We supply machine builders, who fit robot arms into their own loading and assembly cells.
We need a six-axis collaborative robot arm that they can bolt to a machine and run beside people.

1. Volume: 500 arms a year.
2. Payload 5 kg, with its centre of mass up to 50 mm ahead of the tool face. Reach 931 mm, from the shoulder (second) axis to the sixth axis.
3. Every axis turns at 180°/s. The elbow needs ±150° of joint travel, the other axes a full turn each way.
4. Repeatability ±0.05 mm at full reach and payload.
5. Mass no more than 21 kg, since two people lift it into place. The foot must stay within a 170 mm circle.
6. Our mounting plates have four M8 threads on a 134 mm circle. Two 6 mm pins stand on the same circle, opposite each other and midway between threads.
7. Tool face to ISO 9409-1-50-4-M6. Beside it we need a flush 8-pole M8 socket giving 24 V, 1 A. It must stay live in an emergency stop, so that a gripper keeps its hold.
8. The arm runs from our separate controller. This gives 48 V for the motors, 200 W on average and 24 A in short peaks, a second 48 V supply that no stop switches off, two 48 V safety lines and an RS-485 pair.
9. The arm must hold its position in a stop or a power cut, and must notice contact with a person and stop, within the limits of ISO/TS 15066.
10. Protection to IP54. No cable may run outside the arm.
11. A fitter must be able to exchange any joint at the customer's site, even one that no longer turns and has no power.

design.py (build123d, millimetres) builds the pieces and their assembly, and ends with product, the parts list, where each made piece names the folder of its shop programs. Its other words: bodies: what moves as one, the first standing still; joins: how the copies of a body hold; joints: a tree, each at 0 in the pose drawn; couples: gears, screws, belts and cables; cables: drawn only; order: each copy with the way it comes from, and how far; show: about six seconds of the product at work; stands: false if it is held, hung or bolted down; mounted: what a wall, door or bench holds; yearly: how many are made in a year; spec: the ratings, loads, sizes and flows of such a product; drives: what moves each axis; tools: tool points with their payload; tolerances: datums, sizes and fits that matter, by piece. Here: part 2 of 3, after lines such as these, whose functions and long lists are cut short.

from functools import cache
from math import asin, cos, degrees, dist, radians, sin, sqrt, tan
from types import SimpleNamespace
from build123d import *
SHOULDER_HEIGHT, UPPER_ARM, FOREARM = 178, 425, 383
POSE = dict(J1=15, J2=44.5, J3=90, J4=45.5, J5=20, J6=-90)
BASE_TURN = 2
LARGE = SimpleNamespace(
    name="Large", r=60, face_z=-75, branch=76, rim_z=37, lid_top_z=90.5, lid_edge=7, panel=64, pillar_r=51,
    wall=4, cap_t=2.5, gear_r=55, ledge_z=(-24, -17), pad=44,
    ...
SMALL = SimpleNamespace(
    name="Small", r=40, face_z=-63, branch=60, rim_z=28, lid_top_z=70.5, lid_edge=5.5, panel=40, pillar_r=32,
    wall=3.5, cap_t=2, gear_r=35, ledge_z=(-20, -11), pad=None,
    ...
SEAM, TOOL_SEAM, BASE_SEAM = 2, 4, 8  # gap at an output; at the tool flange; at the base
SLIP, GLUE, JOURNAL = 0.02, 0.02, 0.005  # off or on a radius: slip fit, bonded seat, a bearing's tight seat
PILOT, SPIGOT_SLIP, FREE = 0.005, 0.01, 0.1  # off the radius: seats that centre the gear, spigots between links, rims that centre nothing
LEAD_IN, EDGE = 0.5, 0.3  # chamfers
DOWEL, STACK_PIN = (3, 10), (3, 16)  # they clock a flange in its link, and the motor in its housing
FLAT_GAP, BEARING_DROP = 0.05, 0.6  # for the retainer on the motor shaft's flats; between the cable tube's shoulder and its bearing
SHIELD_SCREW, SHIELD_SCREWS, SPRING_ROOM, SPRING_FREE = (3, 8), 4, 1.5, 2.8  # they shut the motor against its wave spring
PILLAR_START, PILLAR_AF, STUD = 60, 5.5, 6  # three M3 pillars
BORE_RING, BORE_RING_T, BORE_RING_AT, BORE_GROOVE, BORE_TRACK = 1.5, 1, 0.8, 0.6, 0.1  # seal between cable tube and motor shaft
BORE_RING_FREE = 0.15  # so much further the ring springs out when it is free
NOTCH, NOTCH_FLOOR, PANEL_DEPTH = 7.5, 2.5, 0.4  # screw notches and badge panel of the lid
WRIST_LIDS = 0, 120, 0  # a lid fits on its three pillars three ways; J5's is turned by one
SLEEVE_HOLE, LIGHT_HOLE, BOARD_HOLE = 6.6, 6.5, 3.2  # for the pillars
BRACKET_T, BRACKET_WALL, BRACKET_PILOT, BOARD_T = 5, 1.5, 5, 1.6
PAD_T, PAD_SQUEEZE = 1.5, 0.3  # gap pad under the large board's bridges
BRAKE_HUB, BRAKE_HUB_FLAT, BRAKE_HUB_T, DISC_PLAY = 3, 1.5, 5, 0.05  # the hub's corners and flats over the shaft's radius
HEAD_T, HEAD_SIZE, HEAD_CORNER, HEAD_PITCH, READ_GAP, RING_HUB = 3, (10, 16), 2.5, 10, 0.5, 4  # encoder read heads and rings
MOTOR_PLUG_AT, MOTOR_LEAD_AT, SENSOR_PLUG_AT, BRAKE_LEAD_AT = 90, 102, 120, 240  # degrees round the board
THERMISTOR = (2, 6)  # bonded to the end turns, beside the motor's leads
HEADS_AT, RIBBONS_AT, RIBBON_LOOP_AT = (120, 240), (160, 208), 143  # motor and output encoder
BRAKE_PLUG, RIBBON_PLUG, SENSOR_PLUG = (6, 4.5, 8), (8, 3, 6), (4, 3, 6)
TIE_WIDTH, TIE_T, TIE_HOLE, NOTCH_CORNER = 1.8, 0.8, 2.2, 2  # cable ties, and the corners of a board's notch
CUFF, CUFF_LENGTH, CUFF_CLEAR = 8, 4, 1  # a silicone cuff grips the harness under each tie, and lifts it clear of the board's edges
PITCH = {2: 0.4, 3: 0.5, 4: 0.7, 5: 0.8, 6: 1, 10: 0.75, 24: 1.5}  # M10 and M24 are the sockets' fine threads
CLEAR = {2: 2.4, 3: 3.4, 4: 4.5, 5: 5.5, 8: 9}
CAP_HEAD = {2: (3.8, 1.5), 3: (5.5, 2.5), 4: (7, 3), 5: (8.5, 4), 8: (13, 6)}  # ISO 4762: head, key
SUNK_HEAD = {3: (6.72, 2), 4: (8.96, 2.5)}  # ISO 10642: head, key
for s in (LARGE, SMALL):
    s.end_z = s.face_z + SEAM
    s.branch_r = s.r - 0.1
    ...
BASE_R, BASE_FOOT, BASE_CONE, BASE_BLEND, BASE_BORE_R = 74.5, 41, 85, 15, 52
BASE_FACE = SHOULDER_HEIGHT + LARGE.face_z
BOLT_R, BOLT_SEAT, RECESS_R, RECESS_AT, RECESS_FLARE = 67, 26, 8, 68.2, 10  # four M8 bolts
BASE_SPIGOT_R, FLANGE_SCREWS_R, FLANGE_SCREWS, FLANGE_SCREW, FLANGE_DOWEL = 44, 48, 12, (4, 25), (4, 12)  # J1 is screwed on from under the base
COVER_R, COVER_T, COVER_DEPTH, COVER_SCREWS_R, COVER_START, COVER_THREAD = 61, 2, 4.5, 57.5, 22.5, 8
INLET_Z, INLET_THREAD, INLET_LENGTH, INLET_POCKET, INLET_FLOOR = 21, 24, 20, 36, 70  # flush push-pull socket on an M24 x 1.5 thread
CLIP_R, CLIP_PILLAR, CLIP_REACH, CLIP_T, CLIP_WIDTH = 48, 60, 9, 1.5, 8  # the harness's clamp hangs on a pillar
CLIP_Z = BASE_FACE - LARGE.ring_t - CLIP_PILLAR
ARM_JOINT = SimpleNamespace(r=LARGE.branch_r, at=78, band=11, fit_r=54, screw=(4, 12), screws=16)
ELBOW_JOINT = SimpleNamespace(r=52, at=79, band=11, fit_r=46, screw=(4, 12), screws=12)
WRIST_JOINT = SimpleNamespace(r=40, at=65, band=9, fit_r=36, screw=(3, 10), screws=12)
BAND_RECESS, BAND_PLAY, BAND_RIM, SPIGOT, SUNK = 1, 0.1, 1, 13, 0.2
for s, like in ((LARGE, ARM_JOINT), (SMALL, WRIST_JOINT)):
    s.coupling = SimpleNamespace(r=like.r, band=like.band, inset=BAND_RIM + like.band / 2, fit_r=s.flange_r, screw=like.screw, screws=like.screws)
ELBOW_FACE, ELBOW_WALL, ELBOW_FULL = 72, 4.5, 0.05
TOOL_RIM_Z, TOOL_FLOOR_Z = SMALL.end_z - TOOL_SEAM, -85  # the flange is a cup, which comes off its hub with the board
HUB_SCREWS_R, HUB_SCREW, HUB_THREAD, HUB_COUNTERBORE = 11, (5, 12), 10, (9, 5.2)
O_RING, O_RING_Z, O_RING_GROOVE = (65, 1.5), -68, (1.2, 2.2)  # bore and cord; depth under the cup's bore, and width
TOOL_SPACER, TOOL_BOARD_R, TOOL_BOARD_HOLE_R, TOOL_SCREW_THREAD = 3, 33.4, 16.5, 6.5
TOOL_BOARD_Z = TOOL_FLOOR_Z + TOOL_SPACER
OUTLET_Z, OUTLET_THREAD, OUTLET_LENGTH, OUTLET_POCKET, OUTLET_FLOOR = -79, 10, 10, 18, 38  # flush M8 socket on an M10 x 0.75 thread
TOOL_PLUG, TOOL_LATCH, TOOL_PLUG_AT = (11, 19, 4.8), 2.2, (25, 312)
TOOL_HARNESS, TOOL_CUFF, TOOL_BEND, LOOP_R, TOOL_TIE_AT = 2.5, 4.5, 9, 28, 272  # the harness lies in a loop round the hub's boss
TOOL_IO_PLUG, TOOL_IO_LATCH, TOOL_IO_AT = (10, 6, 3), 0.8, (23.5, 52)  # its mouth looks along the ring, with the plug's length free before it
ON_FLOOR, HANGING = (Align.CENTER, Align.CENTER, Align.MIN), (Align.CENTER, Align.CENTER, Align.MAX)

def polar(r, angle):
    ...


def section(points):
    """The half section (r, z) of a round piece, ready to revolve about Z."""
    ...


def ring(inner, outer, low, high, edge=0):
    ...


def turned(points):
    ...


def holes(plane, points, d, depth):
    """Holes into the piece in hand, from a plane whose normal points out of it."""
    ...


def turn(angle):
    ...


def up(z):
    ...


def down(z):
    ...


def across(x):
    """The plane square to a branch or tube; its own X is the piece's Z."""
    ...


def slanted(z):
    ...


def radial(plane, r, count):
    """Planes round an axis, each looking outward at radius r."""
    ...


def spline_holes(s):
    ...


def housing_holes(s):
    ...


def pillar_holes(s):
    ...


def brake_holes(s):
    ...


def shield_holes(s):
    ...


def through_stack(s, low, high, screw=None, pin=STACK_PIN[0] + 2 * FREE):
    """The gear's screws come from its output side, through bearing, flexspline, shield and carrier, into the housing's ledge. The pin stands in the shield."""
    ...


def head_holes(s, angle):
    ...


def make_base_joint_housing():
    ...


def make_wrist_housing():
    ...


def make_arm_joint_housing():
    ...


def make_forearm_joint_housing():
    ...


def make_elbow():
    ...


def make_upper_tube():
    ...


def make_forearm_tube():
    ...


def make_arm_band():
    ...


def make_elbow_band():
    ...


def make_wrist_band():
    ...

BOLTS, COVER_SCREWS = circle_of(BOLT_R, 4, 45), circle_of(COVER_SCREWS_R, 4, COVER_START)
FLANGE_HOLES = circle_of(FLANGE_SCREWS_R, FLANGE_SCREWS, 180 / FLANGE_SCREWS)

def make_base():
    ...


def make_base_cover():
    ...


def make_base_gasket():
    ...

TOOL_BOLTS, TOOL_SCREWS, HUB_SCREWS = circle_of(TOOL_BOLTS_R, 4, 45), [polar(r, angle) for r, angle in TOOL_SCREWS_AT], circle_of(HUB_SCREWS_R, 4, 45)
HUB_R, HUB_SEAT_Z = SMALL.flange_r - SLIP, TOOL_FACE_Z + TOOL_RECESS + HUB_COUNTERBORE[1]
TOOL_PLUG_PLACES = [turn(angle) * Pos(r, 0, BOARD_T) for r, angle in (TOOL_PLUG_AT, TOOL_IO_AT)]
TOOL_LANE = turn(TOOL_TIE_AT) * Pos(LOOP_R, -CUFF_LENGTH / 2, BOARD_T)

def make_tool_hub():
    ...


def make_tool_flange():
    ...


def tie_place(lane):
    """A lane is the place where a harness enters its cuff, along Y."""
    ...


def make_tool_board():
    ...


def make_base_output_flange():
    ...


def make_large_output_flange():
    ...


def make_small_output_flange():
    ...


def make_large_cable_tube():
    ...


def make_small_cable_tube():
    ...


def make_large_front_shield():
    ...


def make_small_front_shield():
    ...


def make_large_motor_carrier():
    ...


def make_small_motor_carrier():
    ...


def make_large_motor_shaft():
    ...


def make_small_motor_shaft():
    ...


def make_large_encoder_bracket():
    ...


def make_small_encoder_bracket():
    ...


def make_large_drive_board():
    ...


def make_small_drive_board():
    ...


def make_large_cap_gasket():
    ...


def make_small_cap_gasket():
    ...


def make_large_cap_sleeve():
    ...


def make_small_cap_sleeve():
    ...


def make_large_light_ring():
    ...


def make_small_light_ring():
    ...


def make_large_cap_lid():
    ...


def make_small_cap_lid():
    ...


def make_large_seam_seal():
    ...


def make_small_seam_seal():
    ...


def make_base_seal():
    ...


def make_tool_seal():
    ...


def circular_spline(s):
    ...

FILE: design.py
def flexspline(s):
    """A thin hat: toothed band, wall, diaphragm and brim."""
    low, band, brim, skin_z = s.spline_z[0] + 0.5, s.spline_z[1] + 1, s.race_r + 3, s.race_z[1] + 0.5
    with BuildPart() as part:
        revolve(section([(s.cup_r, low), (s.cup_r + 1, low), (s.cup_r + 1, band), (s.cup_r + 0.5, band + 1), (s.cup_r + 0.5, skin_z), (brim, skin_z),
                         (brim, s.race_z[1]), (s.gear_r - FREE, s.race_z[1], EDGE), (s.gear_r - FREE, s.shield_z, EDGE), (brim, s.shield_z),
                         (brim, skin_z + 0.5), (s.cup_r, skin_z + 0.5)]), Axis.Z)
        through_stack(s, s.race_z[1], s.shield_z, pin=None)
    return part.part


def on_flat(s, points, low, high):
    """A round piece whose bore has the flat of the motor shaft."""
    with BuildPart() as part:
        revolve(section(points), Axis.Z)
        with Locations((s.flat + FLAT_GAP, 0, low)):
            Box(s.end_r - s.flat, 2 * sqrt(s.end_r ** 2 - s.flat ** 2) + 0.5, high - low, align=(Align.MIN, Align.CENTER, Align.MIN))
    return part.part


def wave_generator(s):  # an oval cam in a thin ball bearing, drawn round and in one
    (low, high), top, r = s.cam_z, s.spline_z[1], s.cup_r - 0.1
    race = (s.cup_r - s.end_r) / 8
    groove = lambda z, way: [(r - 4 * race, z), (r - 4 * race, z + way), (r - race, z + way), (r - race, z)]
    return on_flat(s, [(s.end_r, low, EDGE), *groove(low, 1), (r, low, EDGE), (r, top, EDGE), *groove(top, -1)[::-1], (s.end_r + 3, top),
                       (s.end_r + 3, high), (s.end_r, high, EDGE)], low, high)


def roller_track(s, r):
    middle = (s.race_z[0] + s.out_seal[1] + s.race_z[1]) / 2
    return [(r, middle - s.roller), (r + s.roller, middle), (r, middle + s.roller)]


def spline_thread(s):
    """Depth of the inner ring's threads, which end short of the rollers' track."""
    return s.spline_head_z + s.spline_screw + 1 - s.spline_z[1]


def roller_inner_ring(s):  # its rollers are drawn as one ridge
    low = s.spline_z[1]
    high, bore = s.race_z[1] - 1, s.cup_r + 1.3
    with BuildPart() as part:
        revolve(section([(bore, low), (s.race_r, low, EDGE), *roller_track(s, s.race_r), (s.race_r, high), (bore, high)]), Axis.Z)
        holes(down(low), spline_holes(s), s.gear_screw, spline_thread(s))
    return part.part


def roller_outer_ring(s):
    (low, high), bore, seal_r, seal_z = s.race_z, s.race_r + 0.1, s.race_r + s.out_seal[0], s.race_z[0] + s.out_seal[1]
    with BuildPart() as part:
        revolve(section([(seal_r, low), (s.gear_r - PILOT, low, LEAD_IN), (s.gear_r - PILOT, high, LEAD_IN), (bore, high), *roller_track(s, bore)[::-1], (bore, seal_z), (seal_r, seal_z)]), Axis.Z)
        through_stack(s, low, high, pin=None)
    return part.part


def lip_seal(shaft_r, r, low, high):
    """Case, web and lip; its open side looks up."""
    t = (r - shaft_r) / 4
    return turned([(shaft_r + t, low), (r, low, EDGE), (r, high, EDGE), (r - t, high), (r - t, low + t), (shaft_r + 2 * t, low + t),
                   (shaft_r + 1.5 * t, high - t), (shaft_r, high - t), (shaft_r, high - 1.5 * t)])


def output_oil_seal(s):
    return lip_seal(s.race_r, s.race_r + s.out_seal[0], s.race_z[0], s.race_z[0] + s.out_seal[1])


def input_oil_seal(s):
    return lip_seal(s.bearing[0], s.in_seal[0], 0, s.in_seal[1])


def ball_track(width, r):
    middle, ball = width / 2, width / 4
    return [(r, middle - ball), (r + ball, middle - ball / 2), (r + ball, middle + ball / 2), (r, middle + ball)]


def bearing_inner_ring(bore, outer, width, r):  # its balls are drawn as one ridge
    return turned([(bore, 0, EDGE), (r, 0), *ball_track(width, r), (r, width), (bore, width, EDGE)])


def bearing_outer_ring(bore, outer, width, inner):
    r = inner + 0.1
    return turned([(r, 0), (outer, 0, EDGE), (outer, width, EDGE), (r, width), *ball_track(width, r)[::-1]])


def wave_spring(s):  # drawn flat, as high as it is fitted
    return turned(ring(s.bearing[3] + 1, s.bearing[1] - 0.3, 0, SPRING_ROOM))


def bore_ring(s):
    """Like a piston ring it springs out against the shaft's bore, and floats in the tube's groove."""
    return turned(ring(s.track_r - BORE_RING_T, s.track_r + BORE_RING_FREE, s.bore_ring_z, s.bore_ring_z + BORE_RING))


def o_ring(bore, cord):
    with BuildPart() as part:
        Torus((bore + cord) / 2, cord / 2)
    return part.part


def tube_grommet(s):
    """It lines the cable tube's upper end, which turns round the harness."""
    bore, r, top = s.tube_bore_r - 0.5, s.tube_bore_r - 0.05, s.tube_top_z
    return turned([(bore, top - 5), (r, top - 5, 0.2), (r, top), (r + 1, top), (r + 1, top + 0.8), (bore, top + 0.8, LEAD_IN)])


def cable_clip():
    """A P-clip; its tab lies under z = 0 with the screw at the origin, and the cable runs along Y."""
    r = LARGE.harness / 2
    with BuildPart() as part:
        with BuildSketch(Plane.XZ):
            with Locations((CLIP_REACH, 0)):
                Rectangle(CLIP_REACH + 3.5, CLIP_T, align=(Align.MAX, Align.MAX))
            with Locations((CLIP_REACH, -r - CLIP_T)):
                Circle(r + CLIP_T)
                Circle(r, mode=Mode.SUBTRACT)
        extrude(amount=CLIP_WIDTH / 2, both=True)
        holes(up(0), [(0, 0)], CLEAR[3], CLIP_T)
    return part.part


def gap_pad(s):
    with BuildPart() as part:
        Cylinder(s.bracket_r - EDGE, PAD_T, align=ON_FLOOR)
        split(bisect_by=Plane.ZX.offset(s.post_y))
    return part.part


def cuff(harness, outside):
    """It lies on a board at z = 0, along Y."""
    with BuildPart() as part:
        with BuildSketch(Plane.XZ):
            with Locations((0, outside / 2)):
                Circle(outside / 2)
                Circle(harness / 2, mode=Mode.SUBTRACT)
        extrude(amount=CUFF_LENGTH / 2, both=True)
    return part.part


def cable_tie(cuff):
    """Over a harness's cuff, down through two holes and across under the board."""
    r = cuff / 2
    with BuildPart() as part:
        with BuildSketch(Plane.XZ):
            for grow, mode in ((TIE_T, Mode.ADD), (0, Mode.SUBTRACT)):
                with Locations((0, r)):
                    Circle(r + grow, mode=mode)
                    Rectangle(cuff + 2 * grow, r + BOARD_T + grow, align=(Align.CENTER, Align.MAX), mode=mode)
        extrude(amount=TIE_WIDTH / 2, both=True)
        with Locations((-r - TIE_T, 0, r)):
            Box(2.5, 2.8, 3, align=(Align.MAX, Align.CENTER, Align.CENTER))
    return part.part


def circlip(s):
    groove_r, t, r = s.circlip
    with BuildPart() as part:
        revolve(section(ring(groove_r, r, s.cam_z[0] - t, s.cam_z[0])), Axis.Z)
        with Locations((r, 0, s.cam_z[0])):
            Box(r, t + 1, t, align=HANGING, mode=Mode.SUBTRACT)
    return part.part


def motor_encoder_ring(s):
    """It slides on the shaft, and is bonded while it lies on a feeler gauge on the brake's magnet, which is also the bracket's seat."""
    bore, hub, low, high = s.end_r + GLUE, s.end_r + 2.5, s.motor_ring_z - RING_HUB, s.motor_ring_z + s.encoder_t
    return on_flat(s, [(bore, low, EDGE), (hub, low), (hub, s.motor_ring_z), (s.encoder_r, s.motor_ring_z, EDGE), (s.encoder_r, high, EDGE), (bore, high, EDGE)], low, s.shaft_top_z)


def output_encoder_ring(s):
    """Its hub stops on the bracket's bearing, which so sets the read gap."""
    bore, hub, low = s.tube_seat_r + GLUE / 2, s.tube_bearing[3], s.bracket_z + s.tube_bearing[2]
    return turned([(bore, low, 0.2), (hub, low), (hub, s.output_ring_z), (s.encoder_r, s.output_ring_z, 0.2), (s.encoder_r, s.tube_top_z, 0.2), (bore, s.tube_top_z, 0.2)])


def rotor(s):
    return turned(ring(s.rotor_seat_r, s.gap_r - 0.5, *s.stack_z, 0.2))


def stator(s):
    """Laminations and potted windings."""
    (low, high), r, turns = s.stator_z, s.stator_r - GLUE, s.gap_r + 1.5
    return turned([(turns, low, 1), (r, low, LEAD_IN), (r, high, EDGE), (turns, high, 1), (turns, s.stack_z[1]), (s.gap_r, s.stack_z[1]), (s.gap_r, s.stack_z[0]), (turns, s.stack_z[0])])


def brake_body(s):
    """Cover plate, armature and magnet, with the slot that the disc runs in."""
    low, high, bore, slot = s.carrier_top_z, s.carrier_top_z + s.brake_t, s.end_r + 3.5, s.brake_holes_r - 3
    with BuildPart() as part:
        revolve(section([(bore, low), (s.brake_r, low), (s.brake_r, high, LEAD_IN), (bore, high), (bore, low + 4.2), (slot, low + 4.2), (slot, low + 2), (bore, low + 2)]), Axis.Z)
        holes(up(high), brake_holes(s), CLEAR[3], s.brake_t)
    return part.part


def hub_square(s, play=0):
    with BuildSketch() as square:
        Circle(s.end_r + BRAKE_HUB + play)
        side = 2 * (s.end_r + BRAKE_HUB_FLAT + play)
        Rectangle(side, side, mode=Mode.INTERSECT)
    return up(s.carrier_top_z + 1) * square.sketch


def brake_hub(s):
    low = s.carrier_top_z + 1
    with BuildPart() as part:
        add(on_flat(s, ring(s.end_r + GLUE, s.end_r + BRAKE_HUB + 1, low, low + BRAKE_HUB_T, EDGE), low, low + BRAKE_HUB_T))
        extrude(hub_square(s), BRAKE_HUB_T, mode=Mode.INTERSECT)
    return part.part


def brake_disc(s):
    """It floats on the hub's four flats, so the armature clamps it against the cover plate and both its faces brake."""
    low = s.carrier_top_z + 2.1
    with BuildPart() as part:
        revolve(section(ring(s.end_r, s.brake_holes_r - 3.5, low, low + 2)), Axis.Z)
        extrude(hub_square(s, DISC_PLAY), BRAKE_HUB_T, mode=Mode.SUBTRACT)
    return part.part


def read_head(s):
    """It stands on z = 0, at +X of the axis."""
    with BuildPart() as part:
        with BuildSketch():
            with Locations((s.head_r, 0)):
                RectangleRounded(*HEAD_SIZE, HEAD_CORNER)
        extrude(amount=HEAD_T)
        holes(up(HEAD_T), head_holes(s, 0), CLEAR[2], HEAD_T)
    return part.part


def pillar(length):
    with BuildPart() as part:
        with BuildSketch():
            RegularPolygon(PILLAR_AF / 2, 6, major_radius=False, rotation=30)
        extrude(amount=length)
        Cylinder(1.5, STUD, align=HANGING)
        holes(up(length), [(0, 0)], 3, STUD + 1.5)
    return part.part


def plug(size, latch=0):
    """A keyed plug in its socket, on a board at z = 0; X is across its pins. One that lies has its latch's height."""
    width, length, height = size
    with BuildPart() as part:
        Box(width, length, height, align=ON_FLOOR)
        if latch:  # the plug, at -Y, is narrower than the socket, and its latch lies on top
            with Locations((-width / 2, -length / 2), (width / 2, -length / 2)):
                Box(1, length, height, align=ON_FLOOR, mode=Mode.SUBTRACT)
            with Locations((0, 0, height)):
                Box(min(width / 3, 4), length / 2, latch, align=ON_FLOOR)
        else:
            with Locations((-width / 2, 0, height), (width / 2, 0, height)):
                Box(1, length, height / 2, align=HANGING, mode=Mode.SUBTRACT)
            with Locations((0, length / 2, height / 2)):
                Box(width / 3, 1, height / 2)
    return part.part


def panel_socket(thread, length, flange, barrel, height):
    """It seats on z = 0, with its thread below and its O-ring in the hexagon."""
    with BuildPart() as part:
        Cylinder(thread / 2, length, align=HANGING)
        with BuildSketch():
            RegularPolygon(flange / 2, 6, major_radius=False)
        extrude(amount=2)
        Cylinder(barrel / 2, height, align=ON_FLOOR)
        holes(up(height), [(0, 0)], barrel - 2, 8)
    return part.part


@cache
def cap_screw(d, length):
    head, key = CAP_HEAD[d]
    with BuildPart() as part:
        revolve(section([(0, -length), (d / 2, -length, 0.12 * d), (d / 2, 0), (head / 2, 0), (head / 2, d, 0.1 * d), (0, d)]), Axis.Z)
        with BuildSketch(up(d)):
            RegularPolygon(key / 2, 6, major_radius=False)
        extrude(amount=-0.55 * d, mode=Mode.SUBTRACT)
    return part.part


@cache
def sunk_screw(d, length):
    head, key = SUNK_HEAD[d]
    with BuildPart() as part:
        revolve(section([(0, -length), (d / 2, -length, 0.1 * d), (d / 2, (d - head) / 2), (head / 2, 0), (0, 0)]), Axis.Z)
        with BuildSketch():
            RegularPolygon(key / 2, 6, major_radius=False)
        extrude(amount=-0.44 * d, mode=Mode.SUBTRACT)
    return part.part


def button_screw(length):
    with BuildPart() as part:
        revolve(section([(0, -length), (1.5, -length, 0.36), (1.5, 0), (2.85, 0), (2.85, 0.3), (2.3, 1.1), (1.2, 1.65), (0, 1.65)]), Axis.Z)
        with BuildSketch(up(1.65)):
            RegularPolygon(1, 6, major_radius=False)
        extrude(amount=-1, mode=Mode.SUBTRACT)
    return part.part


def dowel(d, length):
    return turned([(0, 0), (d / 2, 0, d / 10), (d / 2, length, d / 10), (0, length)])


# ---------------------------------------------------------------- where things stand
def flange_on_branch(s):
    """From a housing to the frame of the output flange that sits in its branch."""
    return across(s.branch - s.face_z).location


BASE_AT = turn(BASE_TURN)
J1 = Pos(0, 0, SHOULDER_HEIGHT) * turn(180 + POSE["J1"])
J2 = J1 * flange_on_branch(LARGE) * turn(POSE["J2"])
J3 = J2 * Pos(UPPER_ARM, 0, 0) * turn(180)
ELBOW_AT = J3 * Pos(0, 0, LARGE.face_z - ELBOW_FACE) * turn(180 - POSE["J3"])
J4 = ELBOW_AT * Pos(FOREARM, 0, 0) * Rot(0, 180, 0)
J5 = J4 * turn(POSE["J4"]) * flange_on_branch(SMALL).inverse()
J6 = J5 * turn(POSE["J5"] - 90) * flange_on_branch(SMALL).inverse()
TOOL_AT = J6 * turn(POSE["J6"])
UPPER_TUBE_AT, FOREARM_TUBE_AT = J2 * across(0).location, ELBOW_AT * across(0).location

# Each joint: its size, the frames of its housing and of its output flange, and their links.
AXES = [SimpleNamespace(name=name, s=s, at=at, out=out, case=case, driven=driven, rotor=name + " rotor", number=k % 3) for k, (name, s, at, out, case, driven) in enumerate([
    ("J1", LARGE, J1, BASE_AT * Pos(0, 0, SHOULDER_HEIGHT), "shoulder", "base"),
    ("J2", LARGE, J2, J1 * flange_on_branch(LARGE), "upper arm", "shoulder"),
    ("J3", LARGE, J3, ELBOW_AT * Pos(0, 0, ELBOW_FACE - LARGE.face_z), "upper arm", "forearm"),
    ("J4", SMALL, J4, J5 * flange_on_branch(SMALL), "forearm", "wrist 1"),
    ("J5", SMALL, J5, J6 * flange_on_branch(SMALL), "wrist 1", "wrist 2"),
    ("J6", SMALL, J6, TOOL_AT, "wrist 2", "tool")])]


def at_each(points, z=0):
    return [Pos(x, y, z) for x, y in points]


def from_below(points, z):
    return [place * Rot(180, 0, 0) for place in at_each(points, z)]


def loop_place(s, angle):
    """The centre harness has bent over, and then turned so far to the left; it heads along Y."""
    return turn(s.centre_at) * Pos(s.bend, s.bend, BOARD_T) * turn(angle - 90) * Pos(s.bend, 0, 0)


def lanes(s):
    """On the drive board: from these places each harness runs straight through its cuff, and fans out to its plug."""
    return dict(centre=loop_place(s, s.loop), branch=Pos(s.riser[0], s.riser[1] + s.bend, BOARD_T))


def plug_places(s):
    """On the drive board: the two harness plugs lie on top; the others hang under its rim, on the side that the slanted housing leaves open."""
    under = lambda r, angle: turn(angle) * Pos(r, 0, 0) * turn(90) * Rot(0, 180, 0)
    return dict({name: lane * Pos(0, s.plug_y, 0) for name, lane in lanes(s).items()},
                motor=under(s.plug_r, MOTOR_PLUG_AT), brake=under(s.plug_r, BRAKE_LEAD_AT), sensor=under(s.ribbon_r, SENSOR_PLUG_AT), ribbons=[under(s.ribbon_r, angle) for angle in RIBBONS_AT])


def joint_places(s):
    """For each piece of a joint: what it turns with, and where its copies stand in that frame."""
    here, board, plugs = [Pos()], Pos(0, 0, s.board_z), plug_places(s)
    bearings = at_each([(0, 0)], s.front_bearing_z) + at_each([(0, 0)], s.rear_bearing_z)
    heads = [turn(HEADS_AT[0]) * Pos(0, 0, s.bracket_z + HEAD_T) * Rot(180, 0, 0), turn(HEADS_AT[1]) * Pos(0, 0, s.bracket_top_z - HEAD_T)]
    pillars = lambda z: [turn(PILLAR_START + 120 * k) * Pos(s.pillar_r, 0, z) for k in range(3)]
    return {
        "cable tube": ("out", here), "circular spline": ("out", here), "roller inner ring": ("out", here),
        "output encoder ring": ("out", here), "bore ring": ("out", here), "spline screw": ("out", from_below(spline_holes(s), s.spline_head_z)),
        "tube bearing inner ring": ("out", [Pos(0, 0, s.bracket_z)]), "tube bearing outer ring": ("case", [Pos(0, 0, s.bracket_z)]), "tube grommet": ("out", here),
        "motor shaft": ("rotor", here), "rotor": ("rotor", here), "wave generator": ("rotor", here), "circlip": ("rotor", here),
        "bearing inner ring": ("rotor", bearings), "brake hub": ("rotor", here), "brake disc": ("rotor", here), "motor encoder ring": ("rotor", here),
        "roller outer ring": ("case", here), "output oil seal": ("case", here), "flexspline": ("case", here), "front shield": ("case", here),
        "input oil seal": ("case", [Pos(0, 0, s.boss_z + s.in_seal[1]) * Rot(180, 0, 0)]), "motor carrier": ("case", here), "stator": ("case", here),
        "thermistor": ("case", at_each([polar(s.lead_r, s.thermistor_at)], s.stator_z[1])),
        "bearing outer ring": ("case", bearings), "wave spring": ("case", at_each([(0, 0)], s.rear_bearing_z + s.bearing[2])), "brake": ("case", here),
        "brake screw": ("case", at_each(brake_holes(s), s.bracket_top_z)), "housing screw": ("case", from_below(housing_holes(s), s.race_z[0])),
        "shield screw": ("case", from_below(shield_holes(s), s.shield_z + SUNK)), "stack pin": ("case", at_each([(s.pillar_r, 0)], s.shield_z)),
        "lower pillar": ("case", pillars(s.ledge_z[1])), "upper pillar": ("case", pillars(s.board_z + BOARD_T)),
        "encoder bracket": ("case", here), "encoder head": ("case", heads), "thermal pad": ("case", [Pos(0, 0, s.post_z)] if s.post_y else []),
        "head screw": ("case", [head * place for head in heads for place in at_each(head_holes(s, 0), HEAD_T)]),
        "drive board": ("case", [board]), "harness plug": ("case", [board * plugs["centre"], board * plugs["branch"]]), "motor plug": ("case", [board * plugs["motor"]]),
        "cable tie": ("case", [board * tie_place(lane) for lane in lanes(s).values()]),
        "brake plug": ("case", [board * plugs["brake"]]), "thermistor plug": ("case", [board * plugs["sensor"]]), "encoder plug": ("case", [board * place for place in plugs["ribbons"]]),
        "cap gasket": ("case", [slanted(s.rim_z).location]), "cap sleeve": ("case", here), "light ring": ("case", [Pos(0, 0, s.light_z)]), "cap lid": ("case", here),
        "cap screw": ("case", at_each(pillar_holes(s), s.lid_z + NOTCH_FLOOR))}


PLACES = {s.name: joint_places(s) for s in (LARGE, SMALL)}
COMMON = ("head screw", "shield screw", "stack pin", "brake plug", "thermistor", "thermistor plug", "encoder plug", "cable tie", "cap screw")  # the same piece in both sizes


def copies(kind, piece, *sizes):
    """The copies of a piece in all joints of these sizes."""
    return [(j.out if PLACES[j.s.name][kind][0] == "out" else j.at) * place * piece for j in AXES if j.s in sizes for place in PLACES[j.s.name][kind][1]]


# The four tube joints and the couplings of J2 to J5: sizes, and the plane of the screws.
COUPLED = AXES[1:5]
SCREW_RINGS = [(joint, Plane(frame * across(joint.at - joint.band / 2).location)) for joint, frame in ((ARM_JOINT, J2), (ARM_JOINT, J3), (ELBOW_JOINT, ELBOW_AT), (WRIST_JOINT, J4))]
SCREW_RINGS += [(j.s.coupling, Plane(j.out * Pos(0, 0, j.s.face_z - j.s.coupling.inset))) for j in COUPLED]
RADIAL_SCREWS = [radial(plane, joint.r - BAND_RECESS - SUNK, joint.screws) for joint, plane in SCREW_RINGS]
CUFFS = [j.at * place for j in AXES for place in PLACES[j.s.name]["cable tie"][1]]  # the centre's and the branch's of each joint
LARGE_CUFFS = 0, 1, 2, 3, 5  # from J3's centre on, the harness is the wrist's
INLET_AT = BASE_AT * Pos(0, 0, INLET_Z) * across(INLET_FLOOR).location
CLIP_AT = BASE_AT * Pos(-CLIP_R, 0, CLIP_Z)
OUTLET_AT = TOOL_AT * Pos(0, 0, OUTLET_Z) * across(OUTLET_FLOOR).location
TOOL_BOARD_AT = TOOL_AT * Pos(0, 0, TOOL_BOARD_Z)
L, S = LARGE, SMALL

if __name__ == "__main__":
    arm_housing, wrist_housing, arm_band, large_seal, small_seal = make_arm_joint_housing(), make_wrist_housing(), make_arm_band(), make_large_seam_seal(), make_small_seam_seal()
    cover_screw, spacer, wrist_band = button_screw(8), turned(ring(BOARD_HOLE / 2, 3, 0, TOOL_SPACER)), make_wrist_band()
    large_flange, small_flange, small_lid = make_large_output_flange(), make_small_output_flange(), make_small_cap_lid()
    assembly = Compound(children=[
        BASE_AT * make_base(),  # Base-1
        *[BASE_AT * place * cap_screw(8, BOLT_SEAT) for place in at_each(BOLTS, BOLT_SEAT)],  # Base bolt
        BASE_AT * Pos(0, 0, COVER_DEPTH) * make_base_gasket(),  # Base gasket-1
        BASE_AT * Pos(0, 0, COVER_DEPTH - COVER_T) * make_base_cover(),  # Base cover-1
        *[BASE_AT * place * Rot(180, 0, 0) * cover_screw for place in at_each(COVER_SCREWS, COVER_DEPTH - COVER_T)],  # Cover screw
        INLET_AT * panel_socket(INLET_THREAD, INLET_LENGTH, 27, 22, BASE_R - INLET_FLOOR),  # Base socket-1
        CLIP_AT * Pos(0, 0, CLIP_PILLAR) * Rot(180, 0, 0) * pillar(CLIP_PILLAR),  # Clip pillar-1
        CLIP_AT * cable_clip(),  # Cable clip-1
        CLIP_AT * Pos(0, 0, -CLIP_T) * Rot(180, 0, 0) * cap_screw(3, 8),  # Clip screw-1
        AXES[0].out * make_base_output_flange(),  # Base output flange-1
        BASE_AT * Pos(FLANGE_SCREWS_R, 0, BASE_FACE - FLANGE_DOWEL[1] / 2) * dowel(*FLANGE_DOWEL),  # Base flange dowel-1
        *[BASE_AT * place * cap_screw(*FLANGE_SCREW) for place in from_below(FLANGE_HOLES, BASE_FACE - L.ring_t)],  # Base flange screw
        J1 * make_base_joint_housing(),  # Base joint housing-1
        *[frame * arm_housing for frame in (J2, J3)],  # Arm joint housing
        UPPER_TUBE_AT * make_upper_tube(),  # Upper tube-1
        ELBOW_AT * make_elbow(),  # Elbow-1
        FOREARM_TUBE_AT * make_forearm_tube(),  # Forearm tube-1
        J4 * make_forearm_joint_housing(),  # Forearm joint housing-1
        *[frame * wrist_housing for frame in (J5, J6)],  # Wrist housing
        *[plane.location * sunk_screw(*ARM_JOINT.screw) for planes in RADIAL_SCREWS[:3] for plane in planes],  # Tube screw
        *[plane.location * sunk_screw(*WRIST_JOINT.screw) for plane in RADIAL_SCREWS[3]],  # Wrist tube screw
        *[plane.location * sunk_screw(*L.coupling.screw) for planes in RADIAL_SCREWS[4:6] for plane in planes],  # Large coupling screw
        *[plane.location * sunk_screw(*S.coupling.screw) for planes in RADIAL_SCREWS[6:] for plane in planes],  # Small coupling screw
        *[j.out * Pos(j.s.dowel_r, 0, j.s.dowel_z) * dowel(*DOWEL) for j in COUPLED],  # Coupling dowel
        *[SCREW_RINGS[k][1].location * arm_band for k in (0, 1, 4, 5)],  # Arm band
        SCREW_RINGS[2][1].location * make_elbow_band(),  # Elbow band-1
        *[SCREW_RINGS[k][1].location * wrist_band for k in (3, 6, 7)],  # Wrist band
        AXES[0].out * Pos(0, 0, L.end_z - BASE_SEAM) * make_base_seal(),  # Base seal-1
        *[j.out * Pos(0, 0, L.face_z) * large_seal for j in AXES[1:3]],  # Large seam seal
        *[j.out * Pos(0, 0, S.face_z) * small_seal for j in AXES[3:5]],  # Small seam seal
        TOOL_AT * Pos(0, 0, TOOL_RIM_Z) * make_tool_seal(),  # Tool seal-1
        TOOL_AT * make_tool_hub(),  # Tool hub-1
        TOOL_AT * Pos(0, 0, O_RING_Z) * o_ring(*O_RING),  # Hub O-ring-1
        TOOL_AT * Pos(HUB_SCREWS_R, 0, TOOL_FLOOR_Z - DOWEL[1] / 2) * dowel(*DOWEL),  # Hub dowel-1
        *[TOOL_AT * place * Rot(180, 0, 0) * cap_screw(*HUB_SCREW) for place in at_each(HUB_SCREWS, HUB_SEAT_Z)],  # Hub screw
        TOOL_AT * make_tool_flange(),  # Tool flange-1
        *[TOOL_AT * place * spacer for place in at_each(TOOL_SCREWS, TOOL_FLOOR_Z)],  # Tool board spacer
        TOOL_BOARD_AT * make_tool_board(),  # Tool board-1
        *[TOOL_BOARD_AT * place * cap_screw(3, 10) for place in at_each(TOOL_SCREWS, BOARD_T)],  # Tool board screw
        TOOL_BOARD_AT * TOOL_PLUG_PLACES[0] * plug(TOOL_PLUG, TOOL_LATCH),  # Tool harness plug-1
        TOOL_BOARD_AT * tie_place(TOOL_LANE) * cuff(TOOL_HARNESS, TOOL_CUFF),  # Tool harness cuff-1
        TOOL_BOARD_AT * tie_place(TOOL_LANE) * cable_tie(TOOL_CUFF),  # Tool cable tie-1
        TOOL_BOARD_AT * TOOL_PLUG_PLACES[1] * plug(TOOL_IO_PLUG, TOOL_IO_LATCH),  # Tool port plug-1
        OUTLET_AT * panel_socket(OUTLET_THREAD, OUTLET_LENGTH, 12, 9, 2),  # Tool socket-1
        *[j.out * large_flange for j in COUPLED[:2]],  # Large output flange
        *copies("cable tube", make_large_cable_tube(), L),  # Large cable tube
        *copies("front shield", make_large_front_shield(), L),  # Large front shield
        *copies("motor carrier", make_large_motor_carrier(), L),  # Large motor carrier
        *copies("motor shaft", make_large_motor_shaft(), L),  # Large motor shaft
        *copies("encoder bracket", make_large_encoder_bracket(), L),  # Large encoder bracket
        *copies("drive board", make_large_drive_board(), L),  # Large drive board
        *copies("cap gasket", make_large_cap_gasket(), L),  # Large cap gasket
        *copies("cap sleeve", make_large_cap_sleeve(), L),  # Large cap sleeve
        *copies("light ring", make_large_light_ring(), L),  # Large light ring
        *copies("cap lid", make_large_cap_lid(), L),  # Large cap lid
        *copies("circular spline", circular_spline(L), L),  # Large circular spline
        *copies("flexspline", flexspline(L), L),  # Large flexspline
        *copies("wave generator", wave_generator(L), L),  # Large wave generator
        *copies("roller inner ring", roller_inner_ring(L), L),  # Large roller inner ring
        *copies("roller outer ring", roller_outer_ring(L), L),  # Large roller outer ring
        *copies("output oil seal", output_oil_seal(L), L),  # Large output oil seal
        *copies("input oil seal", input_oil_seal(L), L),  # Large input oil seal
        *copies("stator", stator(L), L),  # Large stator
        *copies("rotor", rotor(L), L),  # Large rotor
        *copies("bearing inner ring", bearing_inner_ring(*L.bearing), L),  # Large bearing inner ring
        *copies("bearing outer ring", bearing_outer_ring(*L.bearing), L),  # Large bearing outer ring
        *copies("tube bearing inner ring", bearing_inner_ring(*L.tube_bearing), L),  # Large tube bearing inner ring
        *copies("tube bearing outer ring", bearing_outer_ring(*L.tube_bearing), L),  # Large tube bearing outer ring
        *copies("tube grommet", tube_grommet(L), L),  # Large tube grommet
        *copies("wave spring", wave_spring(L), L),  # Large wave spring
        *copies("bore ring", bore_ring(L), L),  # Large bore ring
        *copies("circlip", circlip(L), L),  # Large circlip
        *copies("brake", brake_body(L), L),  # Large brake
        *copies("brake disc", brake_disc(L), L),  # Large brake disc
        *copies("brake hub", brake_hub(L), L),  # Large brake hub
        *copies("motor encoder ring", motor_encoder_ring(L), L),  # Large motor encoder ring
        *copies("output encoder ring", output_encoder_ring(L), L),  # Large output encoder ring
        *copies("encoder head", read_head(L), L),  # Large encoder head
        *copies("thermal pad", gap_pad(L), L),  # Large thermal pad
        *copies("lower pillar", pillar(L.pillars[0]), L),  # Large lower pillar
        *copies("upper pillar", pillar(L.pillars[1]), L),  # Large upper pillar
        *copies("harness plug", plug(L.link_plug, L.latch), L),  # Large harness plug
        *[CUFFS[k] * cuff(L.harness, CUFF) for k in LARGE_CUFFS],  # Large harness cuff
        *copies("motor plug", plug(L.motor_plug), L),  # Large motor plug
        *copies("spline screw", cap_screw(L.gear_screw, L.spline_screw), L),  # Large spline screw
        *copies("housing screw", cap_screw(L.gear_screw, L.housing_screw), L),  # Large housing screw
        *copies("brake screw", cap_screw(3, L.brake_screw), L),  # Large brake screw
        *[j.out * small_flange for j in COUPLED[2:]],  # Small output flange
        *copies("cable tube", make_small_cable_tube(), S),  # Small cable tube
        *copies("front shield", make_small_front_shield(), S),  # Small front shield
        *copies("motor carrier", make_small_motor_carrier(), S),  # Small motor carrier
        *copies("motor shaft", make_small_motor_shaft(), S),  # Small motor shaft
        *copies("encoder bracket", make_small_encoder_bracket(), S),  # Small encoder bracket
        *copies("drive board", make_small_drive_board(), S),  # Small drive board
        *copies("cap gasket", make_small_cap_gasket(), S),  # Small cap gasket
        *copies("cap sleeve", make_small_cap_sleeve(), S),  # Small cap sleeve

        *copies("light ring", make_small_light_ring(), S),  # Small light ring
        *[j.at * turn(angle) * small_lid for j, angle in zip(AXES[3:], WRIST_LIDS)],  # Small cap lid
        *copies("circular spline", circular_spline(S), S),  # Small circular spline
        *copies("flexspline", flexspline(S), S),  # Small flexspline
        *copies("wave generator", wave_generator(S), S),  # Small wave generator
        *copies("roller inner ring", roller_inner_ring(S), S),  # Small roller inner ring
        *copies("roller outer ring", roller_outer_ring(S), S),  # Small roller outer ring
        *copies("output oil seal", output_oil_seal(S), S),  # Small output oil seal
        *copies("input oil seal", input_oil_seal(S), S),  # Small input oil seal
        *copies("stator", stator(S), S),  # Small stator
        *copies("rotor", rotor(S), S),  # Small rotor
        *copies("bearing inner ring", bearing_inner_ring(*S.bearing), S),  # Small bearing inner ring
        *copies("bearing outer ring", bearing_outer_ring(*S.bearing), S),  # Small bearing outer ring
        *copies("tube bearing inner ring", bearing_inner_ring(*S.tube_bearing), S),  # Small tube bearing inner ring
        *copies("tube bearing outer ring", bearing_outer_ring(*S.tube_bearing), S),  # Small tube bearing outer ring
        *copies("tube grommet", tube_grommet(S), S),  # Small tube grommet
        *copies("wave spring", wave_spring(S), S),  # Small wave spring
        *copies("bore ring", bore_ring(S), S),  # Small bore ring
        *copies("circlip", circlip(S), S),  # Small circlip
        *copies("brake", brake_body(S), S),  # Small brake
        *copies("brake disc", brake_disc(S), S),  # Small brake disc
        *copies("brake hub", brake_hub(S), S),  # Small brake hub
        *copies("motor encoder ring", motor_encoder_ring(S), S),  # Small motor encoder ring
        *copies("output encoder ring", output_encoder_ring(S), S),  # Small output encoder ring
        *copies("encoder head", read_head(S), S),  # Small encoder head
        *copies("lower pillar", pillar(S.pillars[0]), S),  # Small lower pillar
        *copies("upper pillar", pillar(S.pillars[1]), S),  # Small upper pillar
        *copies("harness plug", plug(S.link_plug, S.latch), S),  # Small harness plug
        *[place * cuff(S.harness, CUFF) for k, place in enumerate(CUFFS) if k not in LARGE_CUFFS],  # Small harness cuff
        *copies("motor plug", plug(S.motor_plug), S),  # Small motor plug
        *copies("spline screw", cap_screw(S.gear_screw, S.spline_screw), S),  # Small spline screw
        *copies("housing screw", cap_screw(S.gear_screw, S.housing_screw), S),  # Small housing screw
        *copies("brake screw", cap_screw(3, S.brake_screw), S),  # Small brake screw
        *copies("head screw", cap_screw(2, 5), L, S),  # Head screw
        *copies("brake plug", plug(BRAKE_PLUG), L, S),  # Brake plug
        *copies("thermistor", dowel(*THERMISTOR), L, S),  # Thermistor
        *copies("thermistor plug", plug(SENSOR_PLUG), L, S),  # Thermistor plug
        *copies("shield screw", sunk_screw(*SHIELD_SCREW), L, S),  # Shield screw
        *copies("stack pin", dowel(*STACK_PIN), L, S),  # Stack pin
        *copies("encoder plug", plug(RIBBON_PLUG), L, S),  # Encoder plug
        *copies("cable tie", cable_tie(CUFF), L, S),  # Cable tie
        *copies("cap screw", cap_screw(3, 8), L, S),  # Cap screw
    ])


# ---------------------------------------------------------------- the product
def named(j, kind):
    """The names of a joint's copies of one piece."""
    count = len(PLACES[j.s.name][kind][1])
    piece, first = (kind.capitalize(), AXES.index(j)) if kind in COMMON else (f"{j.s.name} {kind}", j.number)
    return [f"{piece}-{first * count + k + 1}" for k in range(count)]


def one(j, kind):
    return named(j, kind)[0]


def numbered(piece, first, last):
    return [f"{piece}-{k}" for k in range(first, last + 1)]


def xyz(vector):
    return [round(v, 4) for v in vector]


def point(frame, *at):
    return xyz((frame * Pos(*at)).position)


def way(frame, *along):
    return [round(v, 6) for v in ((frame * Pos(*along)).position - frame.position).normalized()]


def made(name, material, finish):
    return {name: {"folder": name.lower().replace(" ", "_"), "material": material, "finish": finish}}


def bought(name, material, finish, grams, **more):
    return {"bought": name, "material": material, "finish": finish, "grams": grams, **more}


def thread(male, d, start, end):
    return {"male": male, "d": d, "pitch": PITCH[d], "from": list(start), "to": list(end)}


def standoff(length):
    return bought(f"hexagon standoff M3x{length}, male and female", "steel", "zinc steel", round(0.19 * length, 1),
                  threads=[thread(True, 3, (0, 0, 0), (0, 0, -STUD)), thread(False, 3, (0, 0, length), (0, 0, length - STUD - 1.5))])


CHARCOAL, SILVER, ALUMINIUM, BLACK_RUBBER = "#484d56 paint", "#d5d8e2 paint", "aluminium", "black rubber"
TIE = bought(f"cable tie {TIE_WIDTH} mm", "PA6", "black plastic", 0.1, flexible=True)
PIECES = {}
for name in ("Base joint housing", "Arm joint housing", "Forearm joint housing", "Wrist housing", "Elbow"):
    PIECES |= made(name, "aluminium A356", CHARCOAL)  # heat-treated to T6
for name in ("Base", "Upper tube", "Forearm tube", "Tool flange"):
    PIECES |= made(name, "aluminium 6061-T6", ALUMINIUM)
for name in ("Base output flange", "Tool hub"):
    PIECES |= made(name, "aluminium 7075-T6", ALUMINIUM)
for name in ("Arm band", "Elbow band", "Wrist band"):
    PIECES |= made(name, "rubber NBR", "#484d56 rubber")
for name in ("Base seal", "Large seam seal", "Small seam seal", "Tool seal"):
    PIECES |= made(name, "rubber NBR", BLACK_RUBBER)
PIECES |= made("Base cover", "aluminium 5052-H32", ALUMINIUM) | made("Base gasket", "foam", BLACK_RUBBER) | made("Tool board", "FR4", "green plastic")
PIECES |= {
    "Cover screw": {"bought": "ISO7380 M3x8"}, "Tube screw": {"bought": "ISO10642 M%dx%d" % ARM_JOINT.screw}, "Wrist tube screw": {"bought": "ISO10642 M%dx%d" % WRIST_JOINT.screw},
    "Base flange screw": {"bought": "ISO4762 M%dx%d" % FLANGE_SCREW}, "Base flange dowel": {"bought": "ISO2338 %dx%d" % FLANGE_DOWEL}, "Coupling dowel": {"bought": "ISO2338 %dx%d" % DOWEL},
    "Base bolt": bought("M8 socket cap screw 8.8, for the table", "steel", "zinc steel", 21),  # 40 long; the 14 mm of thread inside the table aren't drawn
    "Hub screw": {"bought": "ISO4762 M%dx%d" % HUB_SCREW}, "Hub dowel": {"bought": "ISO2338 %dx%d" % DOWEL}, "Hub O-ring": {"bought": "ORING %gx%g" % O_RING}, "Cable tie": TIE, "Tool cable tie": TIE,
    "Tool board screw": {"bought": "ISO4762 M3x10"}, "Head screw": {"bought": "ISO4762 M2x5"}, "Cap screw": {"bought": "ISO4762 M3x8"},
    "Base socket": bought("push-pull panel socket, 2 poles of 63 V 30 A, earth to its shell, 5 signal poles of 3 A, M24x1.5 thread with O-ring", "brass", "nickel", 45, threads=[thread(True, INLET_THREAD, (0, 0, 0), (0, 0, -INLET_LENGTH))]),
    "Tool socket": bought("M8 flush panel socket, 8 poles, 30 V 1.5 A, M10x0.75 thread with O-ring", "brass", "nickel", 5, threads=[thread(True, OUTLET_THREAD, (0, 0, 0), (0, 0, -OUTLET_LENGTH))]),
    "Clip pillar": standoff(CLIP_PILLAR), "Cable clip": bought(f"P-clip for a {L.harness} mm cable", "PA6", "black plastic", 0.6), "Clip screw": {"bought": "ISO4762 M3x8"},
    "Shield screw": {"bought": "ISO10642 M%dx%d" % SHIELD_SCREW}, "Stack pin": {"bought": "ISO2338 %dx%d" % STACK_PIN},
    "Thermistor": bought("NTC thermistor 10 k in a ceramic sleeve, with twin lead", "ceramic", "white plastic", 0.1), "Thermistor plug": bought("JST SH plug and socket, 2 poles", "PA6", "white plastic", 0.1),
    "Tool harness cuff": bought(f"silicone sleeve {TOOL_HARNESS}x{TOOL_CUFF}x{CUFF_LENGTH}", "silicone", "grey rubber", 0.1),
    "Tool board spacer": bought(f"spacer {BOARD_HOLE}x6x{TOOL_SPACER}", "aluminium", ALUMINIUM, 0.2),
    "Brake plug": bought("JST PH plug and socket, 2 poles, 2 A", "PA6", "white plastic", 0.3),
    "Encoder plug": bought("JST SH plug and socket, 6 poles", "PA6", "white plastic", 0.2),
    "Tool harness plug": bought("Nano-Fit plug and socket, 4 poles, 8 A", "PA6", "black plastic", 1.5),
    "Tool port plug": bought("JST SH plug and socket, 8 poles, 1 A", "PA6", "white plastic", 0.3)}

RATIO = 101  # flexspline held, 202-tooth circular spline driven
# rated and peak are the high-torque gears' limits for mean and for repeated peak torque.
CATALOGUE = {
    "Large": SimpleNamespace(
        gear="strain wave reducer size 25, high-torque hat type, ratio 101:1", gear_grams=(170, 115, 190), roller_grams=(340, 530), rated=130, peak=200,
        motor="frameless servo motor 70 mm, 48 V 570 W, 1.8 N m, 4.5 N m peak, 3300 rpm", motor_grams=(520, 145),
        bearing="ball bearing 6806-2RS 30x42x7", spring="3 turns of 2.7x0.39 strip, 4 waves", preload=240, tube_bearing="ball bearing 6704-ZZ 20x27x4",
        brake="spring-applied brake 48 V 8 W, 2 N m", brake_grams=(230, 22, 9), harness="Micro-Fit plug and socket, 12 poles, 8.5 A a pole", leads="Sabre plug and socket, 3 poles, 18 A"),
    "Small": SimpleNamespace(
        gear="strain wave reducer size 14, high-torque hat type, ratio 101:1", gear_grams=(36, 34, 38), roller_grams=(95, 200), rated=14, peak=36,
        motor="frameless servo motor 50 mm, 48 V 120 W, 0.4 N m, 1.1 N m peak, 3300 rpm", motor_grams=(180, 44),
        bearing="ball bearing 6803-2RS 17x26x5", spring="3 turns of 1.7x0.29 strip, 3 waves", preload=75, tube_bearing="ball bearing 6700-ZZ 10x15x4",
        brake="spring-applied brake 48 V 4 W, 0.4 N m", brake_grams=(75, 7, 5), harness="Nano-Fit plug and socket, 8 poles, 8 A a pole", leads="Micro-Fit plug and socket, 3 poles, 8.5 A")}

for s in (LARGE, SMALL):
    c, large = CATALOGUE[s.name], s is LARGE
    for kind, material, finish in (
            ("output flange", "aluminium 7075-T6", ALUMINIUM), ("cable tube", "aluminium 6061-T6", ALUMINIUM), ("front shield", "aluminium 6061-T6", ALUMINIUM),
            ("motor carrier", "aluminium 6061-T6", ALUMINIUM), ("motor shaft", "alloy steel 42CrMo4", "steel"), ("encoder bracket", "aluminium 6061-T6", ALUMINIUM),
            ("drive board", "FR4", "green plastic"), ("cap gasket", "foam", BLACK_RUBBER), ("cap sleeve", "PC-ABS", SILVER),
            ("light ring", "silicone", "#7ddc3c plastic"), ("cap lid", "PC-ABS", SILVER)):
        PIECES |= made(f"{s.name} {kind}", material, finish)
    gear = (f"{c.gear}, with crossed roller bearing {2 * s.cup_r + 2.6:.0f}x{2 * s.gear_r}x{s.race_z[1] - s.race_z[0]}, {s.housing_screws} through holes on PCD {2 * s.pillar_r}, "
            f"{s.spline_screws} threads on PCD {2 * s.spline_holes_r:g}, wave generator bored {2 * s.end_r} with a flat")
    spline_threads = [thread(False, s.gear_screw, (x, y, s.spline_z[1]), (x, y, s.spline_z[1] + spline_thread(s))) for x, y in spline_holes(s)]
    PIECES |= {f"{s.name} {kind}": entry for kind, entry in {
        "circular spline": bought(gear, "steel", "steel", c.gear_grams[0]), "flexspline": bought(gear, "steel", "steel", c.gear_grams[1]),
        "wave generator": bought(gear, "steel", "steel", c.gear_grams[2]),
        "roller inner ring": bought(gear, "steel", "steel", c.roller_grams[0], threads=spline_threads), "roller outer ring": bought(gear, "steel", "steel", c.roller_grams[1]),
        "output oil seal": bought(f"radial shaft seal {2 * s.race_r:g}x{2 * (s.race_r + s.out_seal[0]):g}x{s.out_seal[1]} NBR", "rubber NBR", BLACK_RUBBER, 6 if large else 2),
        "input oil seal": bought(f"radial shaft seal {2 * s.bearing[0]:g}x{2 * s.in_seal[0]}x{s.in_seal[1]} FKM", "rubber FKM", BLACK_RUBBER, 4 if large else 1.5),
        "stator": bought(c.motor, "steel", "#3a3c42 paint", c.motor_grams[0]), "rotor": bought(c.motor, "steel", "nickel", c.motor_grams[1]),
        "bearing inner ring": bought(c.bearing, "steel", "steel", 12 if large else 3), "bearing outer ring": bought(c.bearing, "steel", "steel", 13 if large else 4),
        "wave spring": bought(f"nested wave spring for a {2 * s.bearing[1]} mm bearing, {c.spring}, {SPRING_FREE} mm free, {c.preload} N at {SPRING_ROOM} mm", "spring steel", "blackened steel", 3 if large else 0.9),
        "bore ring": bought(f"PTFE seal ring {2 * (s.track_r - BORE_RING_T):g}x{2 * s.track_r:g}x{BORE_RING}, scarf-cut", "PTFE", "white plastic", 0.2, flexible=True),
        "circlip": bought(f"circlip DIN 471 {2 * s.end_r}x{s.circlip[1]}", "spring steel", "blackened steel", 3 if large else 0.7, flexible=True),
        "brake": bought(c.brake, "steel", "blackened steel", c.brake_grams[0]), "brake disc": bought(c.brake, "steel", "steel", c.brake_grams[1]),
        "brake hub": bought(c.brake, "steel", "steel", c.brake_grams[2]), "tube grommet": bought(f"cable grommet with a brim, for a bore of {2 * s.tube_bore_r} mm", "PA6", "black plastic", 0.2),
        "tube bearing inner ring": bought(c.tube_bearing, "steel", "steel", 3 if large else 1), "tube bearing outer ring": bought(c.tube_bearing, "steel", "steel", 3 if large else 1),
        "motor encoder ring": bought(f"magnetic encoder ring {2 * s.encoder_r} mm on a {2 * s.end_r} mm hub", "steel", "blackened steel", 22 if large else 10),
        "output encoder ring": bought(f"magnetic encoder ring {2 * s.encoder_r} mm on a {2 * s.tube_seat_r} mm hub", "steel", "blackened steel", 26 if large else 12),
        "encoder head": bought(f"absolute encoder read head for {2 * s.encoder_r} mm rings, 19 bit, SPI, 3.3 V", "FR4", "blue plastic", 2),
        "lower pillar": standoff(s.pillars[0]), "upper pillar": standoff(s.pillars[1]),
        "harness cuff": bought(f"silicone sleeve {s.harness}x{CUFF}x{CUFF_LENGTH}", "silicone", "grey rubber", 0.1 if large else 0.2),
        "harness plug": bought(c.harness, "PA6", "black plastic", 3 if large else 2), "motor plug": bought(c.leads, "PA6", "black plastic", 5 if large else 1.5),
        "coupling screw": {"bought": "ISO10642 M%dx%d" % s.coupling.screw},
        "spline screw": {"bought": f"ISO4762 M{s.gear_screw}x{s.spline_screw}"}, "housing screw": {"bought": f"ISO4762 M{s.gear_screw}x{s.housing_screw}"},
        "brake screw": {"bought": f"ISO4762 M3x{s.brake_screw}"}}.items()}
PIECES["Large thermal pad"] = bought(f"thermal gap pad 5 W/mK, {PAD_T} mm, sold cut to shape", "silicone", "grey rubber", 1)

HOUSINGS = ["Base joint housing-1", "Arm joint housing-1", "Arm joint housing-2", "Forearm joint housing-1", "Wrist housing-1", "Wrist housing-2"]
SEALS = ["Base seal-1", "Large seam seal-1", "Large seam seal-2", "Small seam seal-1", "Small seam seal-2", "Tool seal-1"]
FLANGES = ["Base output flange-1", *numbered("Large output flange", 1, 2), *numbered("Small output flange", 1, 2), "Tool hub-1"]
DOWELS = ["Base flange dowel-1", *numbered("Coupling dowel", 1, 4), "Hub dowel-1"]
BANDS = ["Arm band-1", "Arm band-2", "Elbow band-1", "Wrist band-1", "Arm band-3", "Arm band-4", "Wrist band-2", "Wrist band-3"]
RING_SCREWS = [numbered("Tube screw", ARM_JOINT.screws * k + 1, ARM_JOINT.screws * k + joint.screws) for k, (joint, _) in enumerate(SCREW_RINGS[:3])]
RING_SCREWS.append(numbered("Wrist tube screw", 1, WRIST_JOINT.screws))
RING_SCREWS += [numbered(f"{s.name} coupling screw", s.coupling.screws * k + 1, s.coupling.screws * (k + 1)) for s in (L, S) for k in (0, 1)]
CUFF_NAMES = numbered("Small harness cuff", 1, len(CUFFS) - len(LARGE_CUFFS))
for count, k in enumerate(LARGE_CUFFS, 1):
    CUFF_NAMES.insert(k, f"Large harness cuff-{count}")
BASE_BOLTS, BASE_SCREWS = numbered("Base bolt", 1, 4), numbered("Base flange screw", 1, FLANGE_SCREWS)
BODIES = {"base": ["Base-1", "Base gasket-1", "Base cover-1", "Base socket-1", "Clip pillar-1", "Cable clip-1", "Clip screw-1", *numbered("Cover screw", 1, 4), *BASE_BOLTS, *BASE_SCREWS],
          "shoulder": [], "upper arm": ["Upper tube-1"], "forearm": ["Elbow-1", "Forearm tube-1"], "wrist 1": [], "wrist 2": [],
          "tool": ["Hub O-ring-1", *numbered("Hub screw", 1, 4), "Tool flange-1", "Tool board-1", "Tool harness plug-1", "Tool harness cuff-1", "Tool cable tie-1",
                   "Tool port plug-1", "Tool socket-1", *numbered("Tool board screw", 1, 3), *numbered("Tool board spacer", 1, 3)]}
for body, band, screws in zip(("upper arm", "upper arm", "forearm", "forearm", *(j.driven for j in COUPLED)), BANDS, RING_SCREWS):
    BODIES[body] += [band, *screws]
JOINTS, COUPLES, DRIVES = [], [], []
# Screws into metal get thread locker, but for those on the plastic lids. The gears' faces and the links' spigots get flange sealant.
# The cap screws of gears and base flange are of grade 12.9: M4 at 4 N m, M3 at 1.8. The radial screws are 10.9: M4 at 2.5 N m, M3 at 1.1.
# A plug and its socket are drawn mated, as one piece; only the socket is soldered
JOINS = [["Tool harness plug-1", "Tool board-1", "solder"], ["Tool port plug-1", "Tool board-1", "solder"], ["Tool cable tie-1", "Tool board-1", "tie"], ["Tool cable tie-1", "Tool harness cuff-1", "tie"]]
JOINS += [[pin, seat, "press"] for pin, seat in zip(DOWELS, ["Base-1", *FLANGES[1:]])]
JOINS += [[bolt, "Base-1", "rests"] for bolt in BASE_BOLTS]  # they clamp the base to the table's threads
PLUGS = ("harness plug", "motor plug", "brake plug", "thermistor plug", "encoder plug")


def cuffs(j):
    return CUFF_NAMES[2 * AXES.index(j):][:2]


for j, case, seal, flange, pin in zip(AXES, HOUSINGS, SEALS, FLANGES, DOWELS):
    c, carried = CATALOGUE[j.s.name], j.name in ("J1", "J2")  # J1 and J2 turn their own housings
    BODIES[j.rotor] = []
    BODIES[j.case] += [case, *cuffs(j)]
    BODIES[j.driven] += [seal, flange, pin]
    for kind, (part, _) in PLACES[j.s.name].items():
        BODIES[{"case": j.case, "out": j.driven, "rotor": j.rotor}[part]] += named(j, kind)
    axis = {"type": "hinge", "at": point(j.at, 0, 0, j.s.race_z[0]), "axis": way(j.at, 0, 0, 1)}
    limits = [-165 + POSE["J3"], 165 + POSE["J3"]] if j.name == "J3" else [-360, 360]
    JOINTS += [{"name": j.name, "on": j.driven if carried else j.case, "moves": j.case if carried else j.driven, **axis, "range": limits},
               {"name": j.rotor, "on": j.case, "moves": j.rotor, **axis}]
    COUPLES.append({"follows": j.rotor, "drive": j.name, "ratio": -RATIO if carried else RATIO, "between": [one(j, "wave generator"), one(j, "circular spline")], "unit": True})
    DRIVES.append({"joint": j.name, "by": [one(j, "stator"), one(j, "rotor")], "rated": c.rated, "peak": c.peak, "speed": 180, "brake": True})
    JOINS += [[one(j, a), one(j, b), how] for a, b, how in (  # the retainer of wave generator and encoder rings lets go when it is warmed
        ("wave generator", "motor shaft", "glue"), ("output encoder ring", "cable tube", "glue"),
        ("stator", "motor carrier", "glue"), ("thermistor", "stator", "glue"), ("rotor", "motor shaft", "glue"), ("motor encoder ring", "motor shaft", "glue"), ("circlip", "motor shaft", "snap"),
        ("input oil seal", "front shield", "press"), ("output oil seal", "roller outer ring", "press"), ("brake hub", "motor shaft", "glue"),
        ("stack pin", "front shield", "press"), ("tube bearing outer ring", "encoder bracket", "glue"), ("tube grommet", "cable tube", "glue"))]
    JOINS += [[one(j, "cable tube"), flange, "glue"], *([pad, one(j, "encoder bracket"), "glue"] for pad in named(j, "thermal pad"))]
    JOINS += [[inner, one(j, "motor shaft"), "press"] for inner in named(j, "bearing inner ring")]
    JOINS += [[copy, one(j, "drive board"), "solder"] for kind in PLUGS for copy in named(j, kind)]
    JOINS += [[tie, held, "tie"] for tie, sleeve in zip(named(j, "cable tie"), cuffs(j)) for held in (one(j, "drive board"), sleeve)]
    JOINS.append([one(j, "cap gasket"), case, "glue"])


def step(names, frame=None, along=(0, 0, 1), travel=0):
    names = [names] if isinstance(names, str) else names
    return {"put": names, "from": way(frame, *along), "travel": travel} if frame else {"put": names}


def formed(names, how):
    return {"put": names, "in_place": how}


def behind(j, *kinds):
    """These pieces of a joint come from the cap's side."""
    return step([name for kind in kinds for name in named(j, kind)], j.at, (0, 0, 1), 3 * j.s.r + 20)


def ahead(j, *kinds):
    return behind(j, *kinds) | {"from": way(j.at, 0, 0, -1)}


def module(j):
    """A joint is built, run in and stocked by itself, with the harness that runs through its cable tube threaded, finished and tested.
    That harness stays with the module: its second plug housing goes on after threading.
    The warmed housing centres motor and gear. The oval wave generator goes in from the flexspline's toothed end, as the diaphragm holds the other end round;
    then the housing's screws are tightened crosswise while the motor turns slowly."""
    k, far = AXES.index(j), 3 * j.s.r + 20
    first = lambda *kinds: step([one(j, kind) for kind in kinds])
    unit = lambda name, side: step(f"@{j.name} {name}", j.at, (0, 0, side), far)
    group = lambda name, *steps: {"group": f"{j.name} {name}", "steps": [entry for entry in steps if entry.get("put", True)]}
    bearings, heads, screws = list(zip(named(j, "bearing inner ring"), named(j, "bearing outer ring"))), named(j, "encoder head"), named(j, "head screw")
    return group(
        "module",
        group("shaft", first("motor shaft"), behind(j, "rotor"), step(list(bearings[0]), j.at, (0, 0, -1), far), step(list(bearings[1]), j.at, (0, 0, 1), far)),
        group("shield", first("front shield"), ahead(j, "input oil seal"), behind(j, "stack pin")),
        group("motor", first("motor carrier"), ahead(j, "stator"), behind(j, "thermistor"), ahead(j, "wave spring"), unit("shaft", -1), unit("shield", -1), ahead(j, "shield screw"),
              behind(j, "brake hub")),
        group("flange", step(FLANGES[k]), step(DOWELS[k] if k else [], j.at, (0, 0, -1), 20), behind(j, "cable tube"), formed(named(j, "bore ring"), "opened")),
        group("encoders", first("encoder bracket"), ahead(j, "tube bearing inner ring", "tube bearing outer ring"),
              step(heads[0], j.at, (0, 0, -1), 40), step(screws[:2], j.at, (0, 0, -1), 40), step(heads[1], j.at, (0, 0, 1), 20), step(screws[2:], j.at, (0, 0, 1), 20)),
        group("board", first("drive board"), behind(j, "harness plug"), ahead(j, *PLUGS[1:])),
        group("gear", first("roller inner ring", "roller outer ring"), ahead(j, "output oil seal"), ahead(j, "circular spline"), behind(j, "flexspline")),
        step(HOUSINGS[k]), unit("motor", -1), unit("gear", -1), ahead(j, "housing screw"), ahead(j, "wave generator"), ahead(j, "circlip"),
        unit("flange", -1), ahead(j, "spline screw"), step(SEALS[k], j.at, (0, 0, -1), 30),
        behind(j, "brake", "brake disc"), behind(j, "motor encoder ring"), unit("encoders", 1), behind(j, "brake screw"), behind(j, "output encoder ring"), behind(j, "tube grommet"),
        behind(j, "thermal pad"), behind(j, "lower pillar"), unit("board", 1), behind(j, "upper pillar"))


def ring_steps(k):
    return [step(name, plane.location, travel=20) for name, plane in zip(RING_SCREWS[k], RADIAL_SCREWS[k])] + [formed([BANDS[k]], "opened")]


def coupling_steps(j):
    """The joint's harness and then its spigot go into the link, to the dowel and the ledge; it is screwed from outside, with its brake shut."""
    return [module(j), step(f"@{j.name} module", j.at, travel=30), *ring_steps(4 + COUPLED.index(j))]


def cap_steps(j):
    """The caps are shut last, when all harnesses are plugged and tied; the cuffs come with them."""
    return [formed(cuffs(j), "threaded"), formed(named(j, "cable tie"), "tied"), *(behind(j, kind) for kind in ("cap gasket", "cap sleeve", "light ring", "cap lid", "cap screw"))]


A1, A2, A3, A4, A5, A6 = AXES
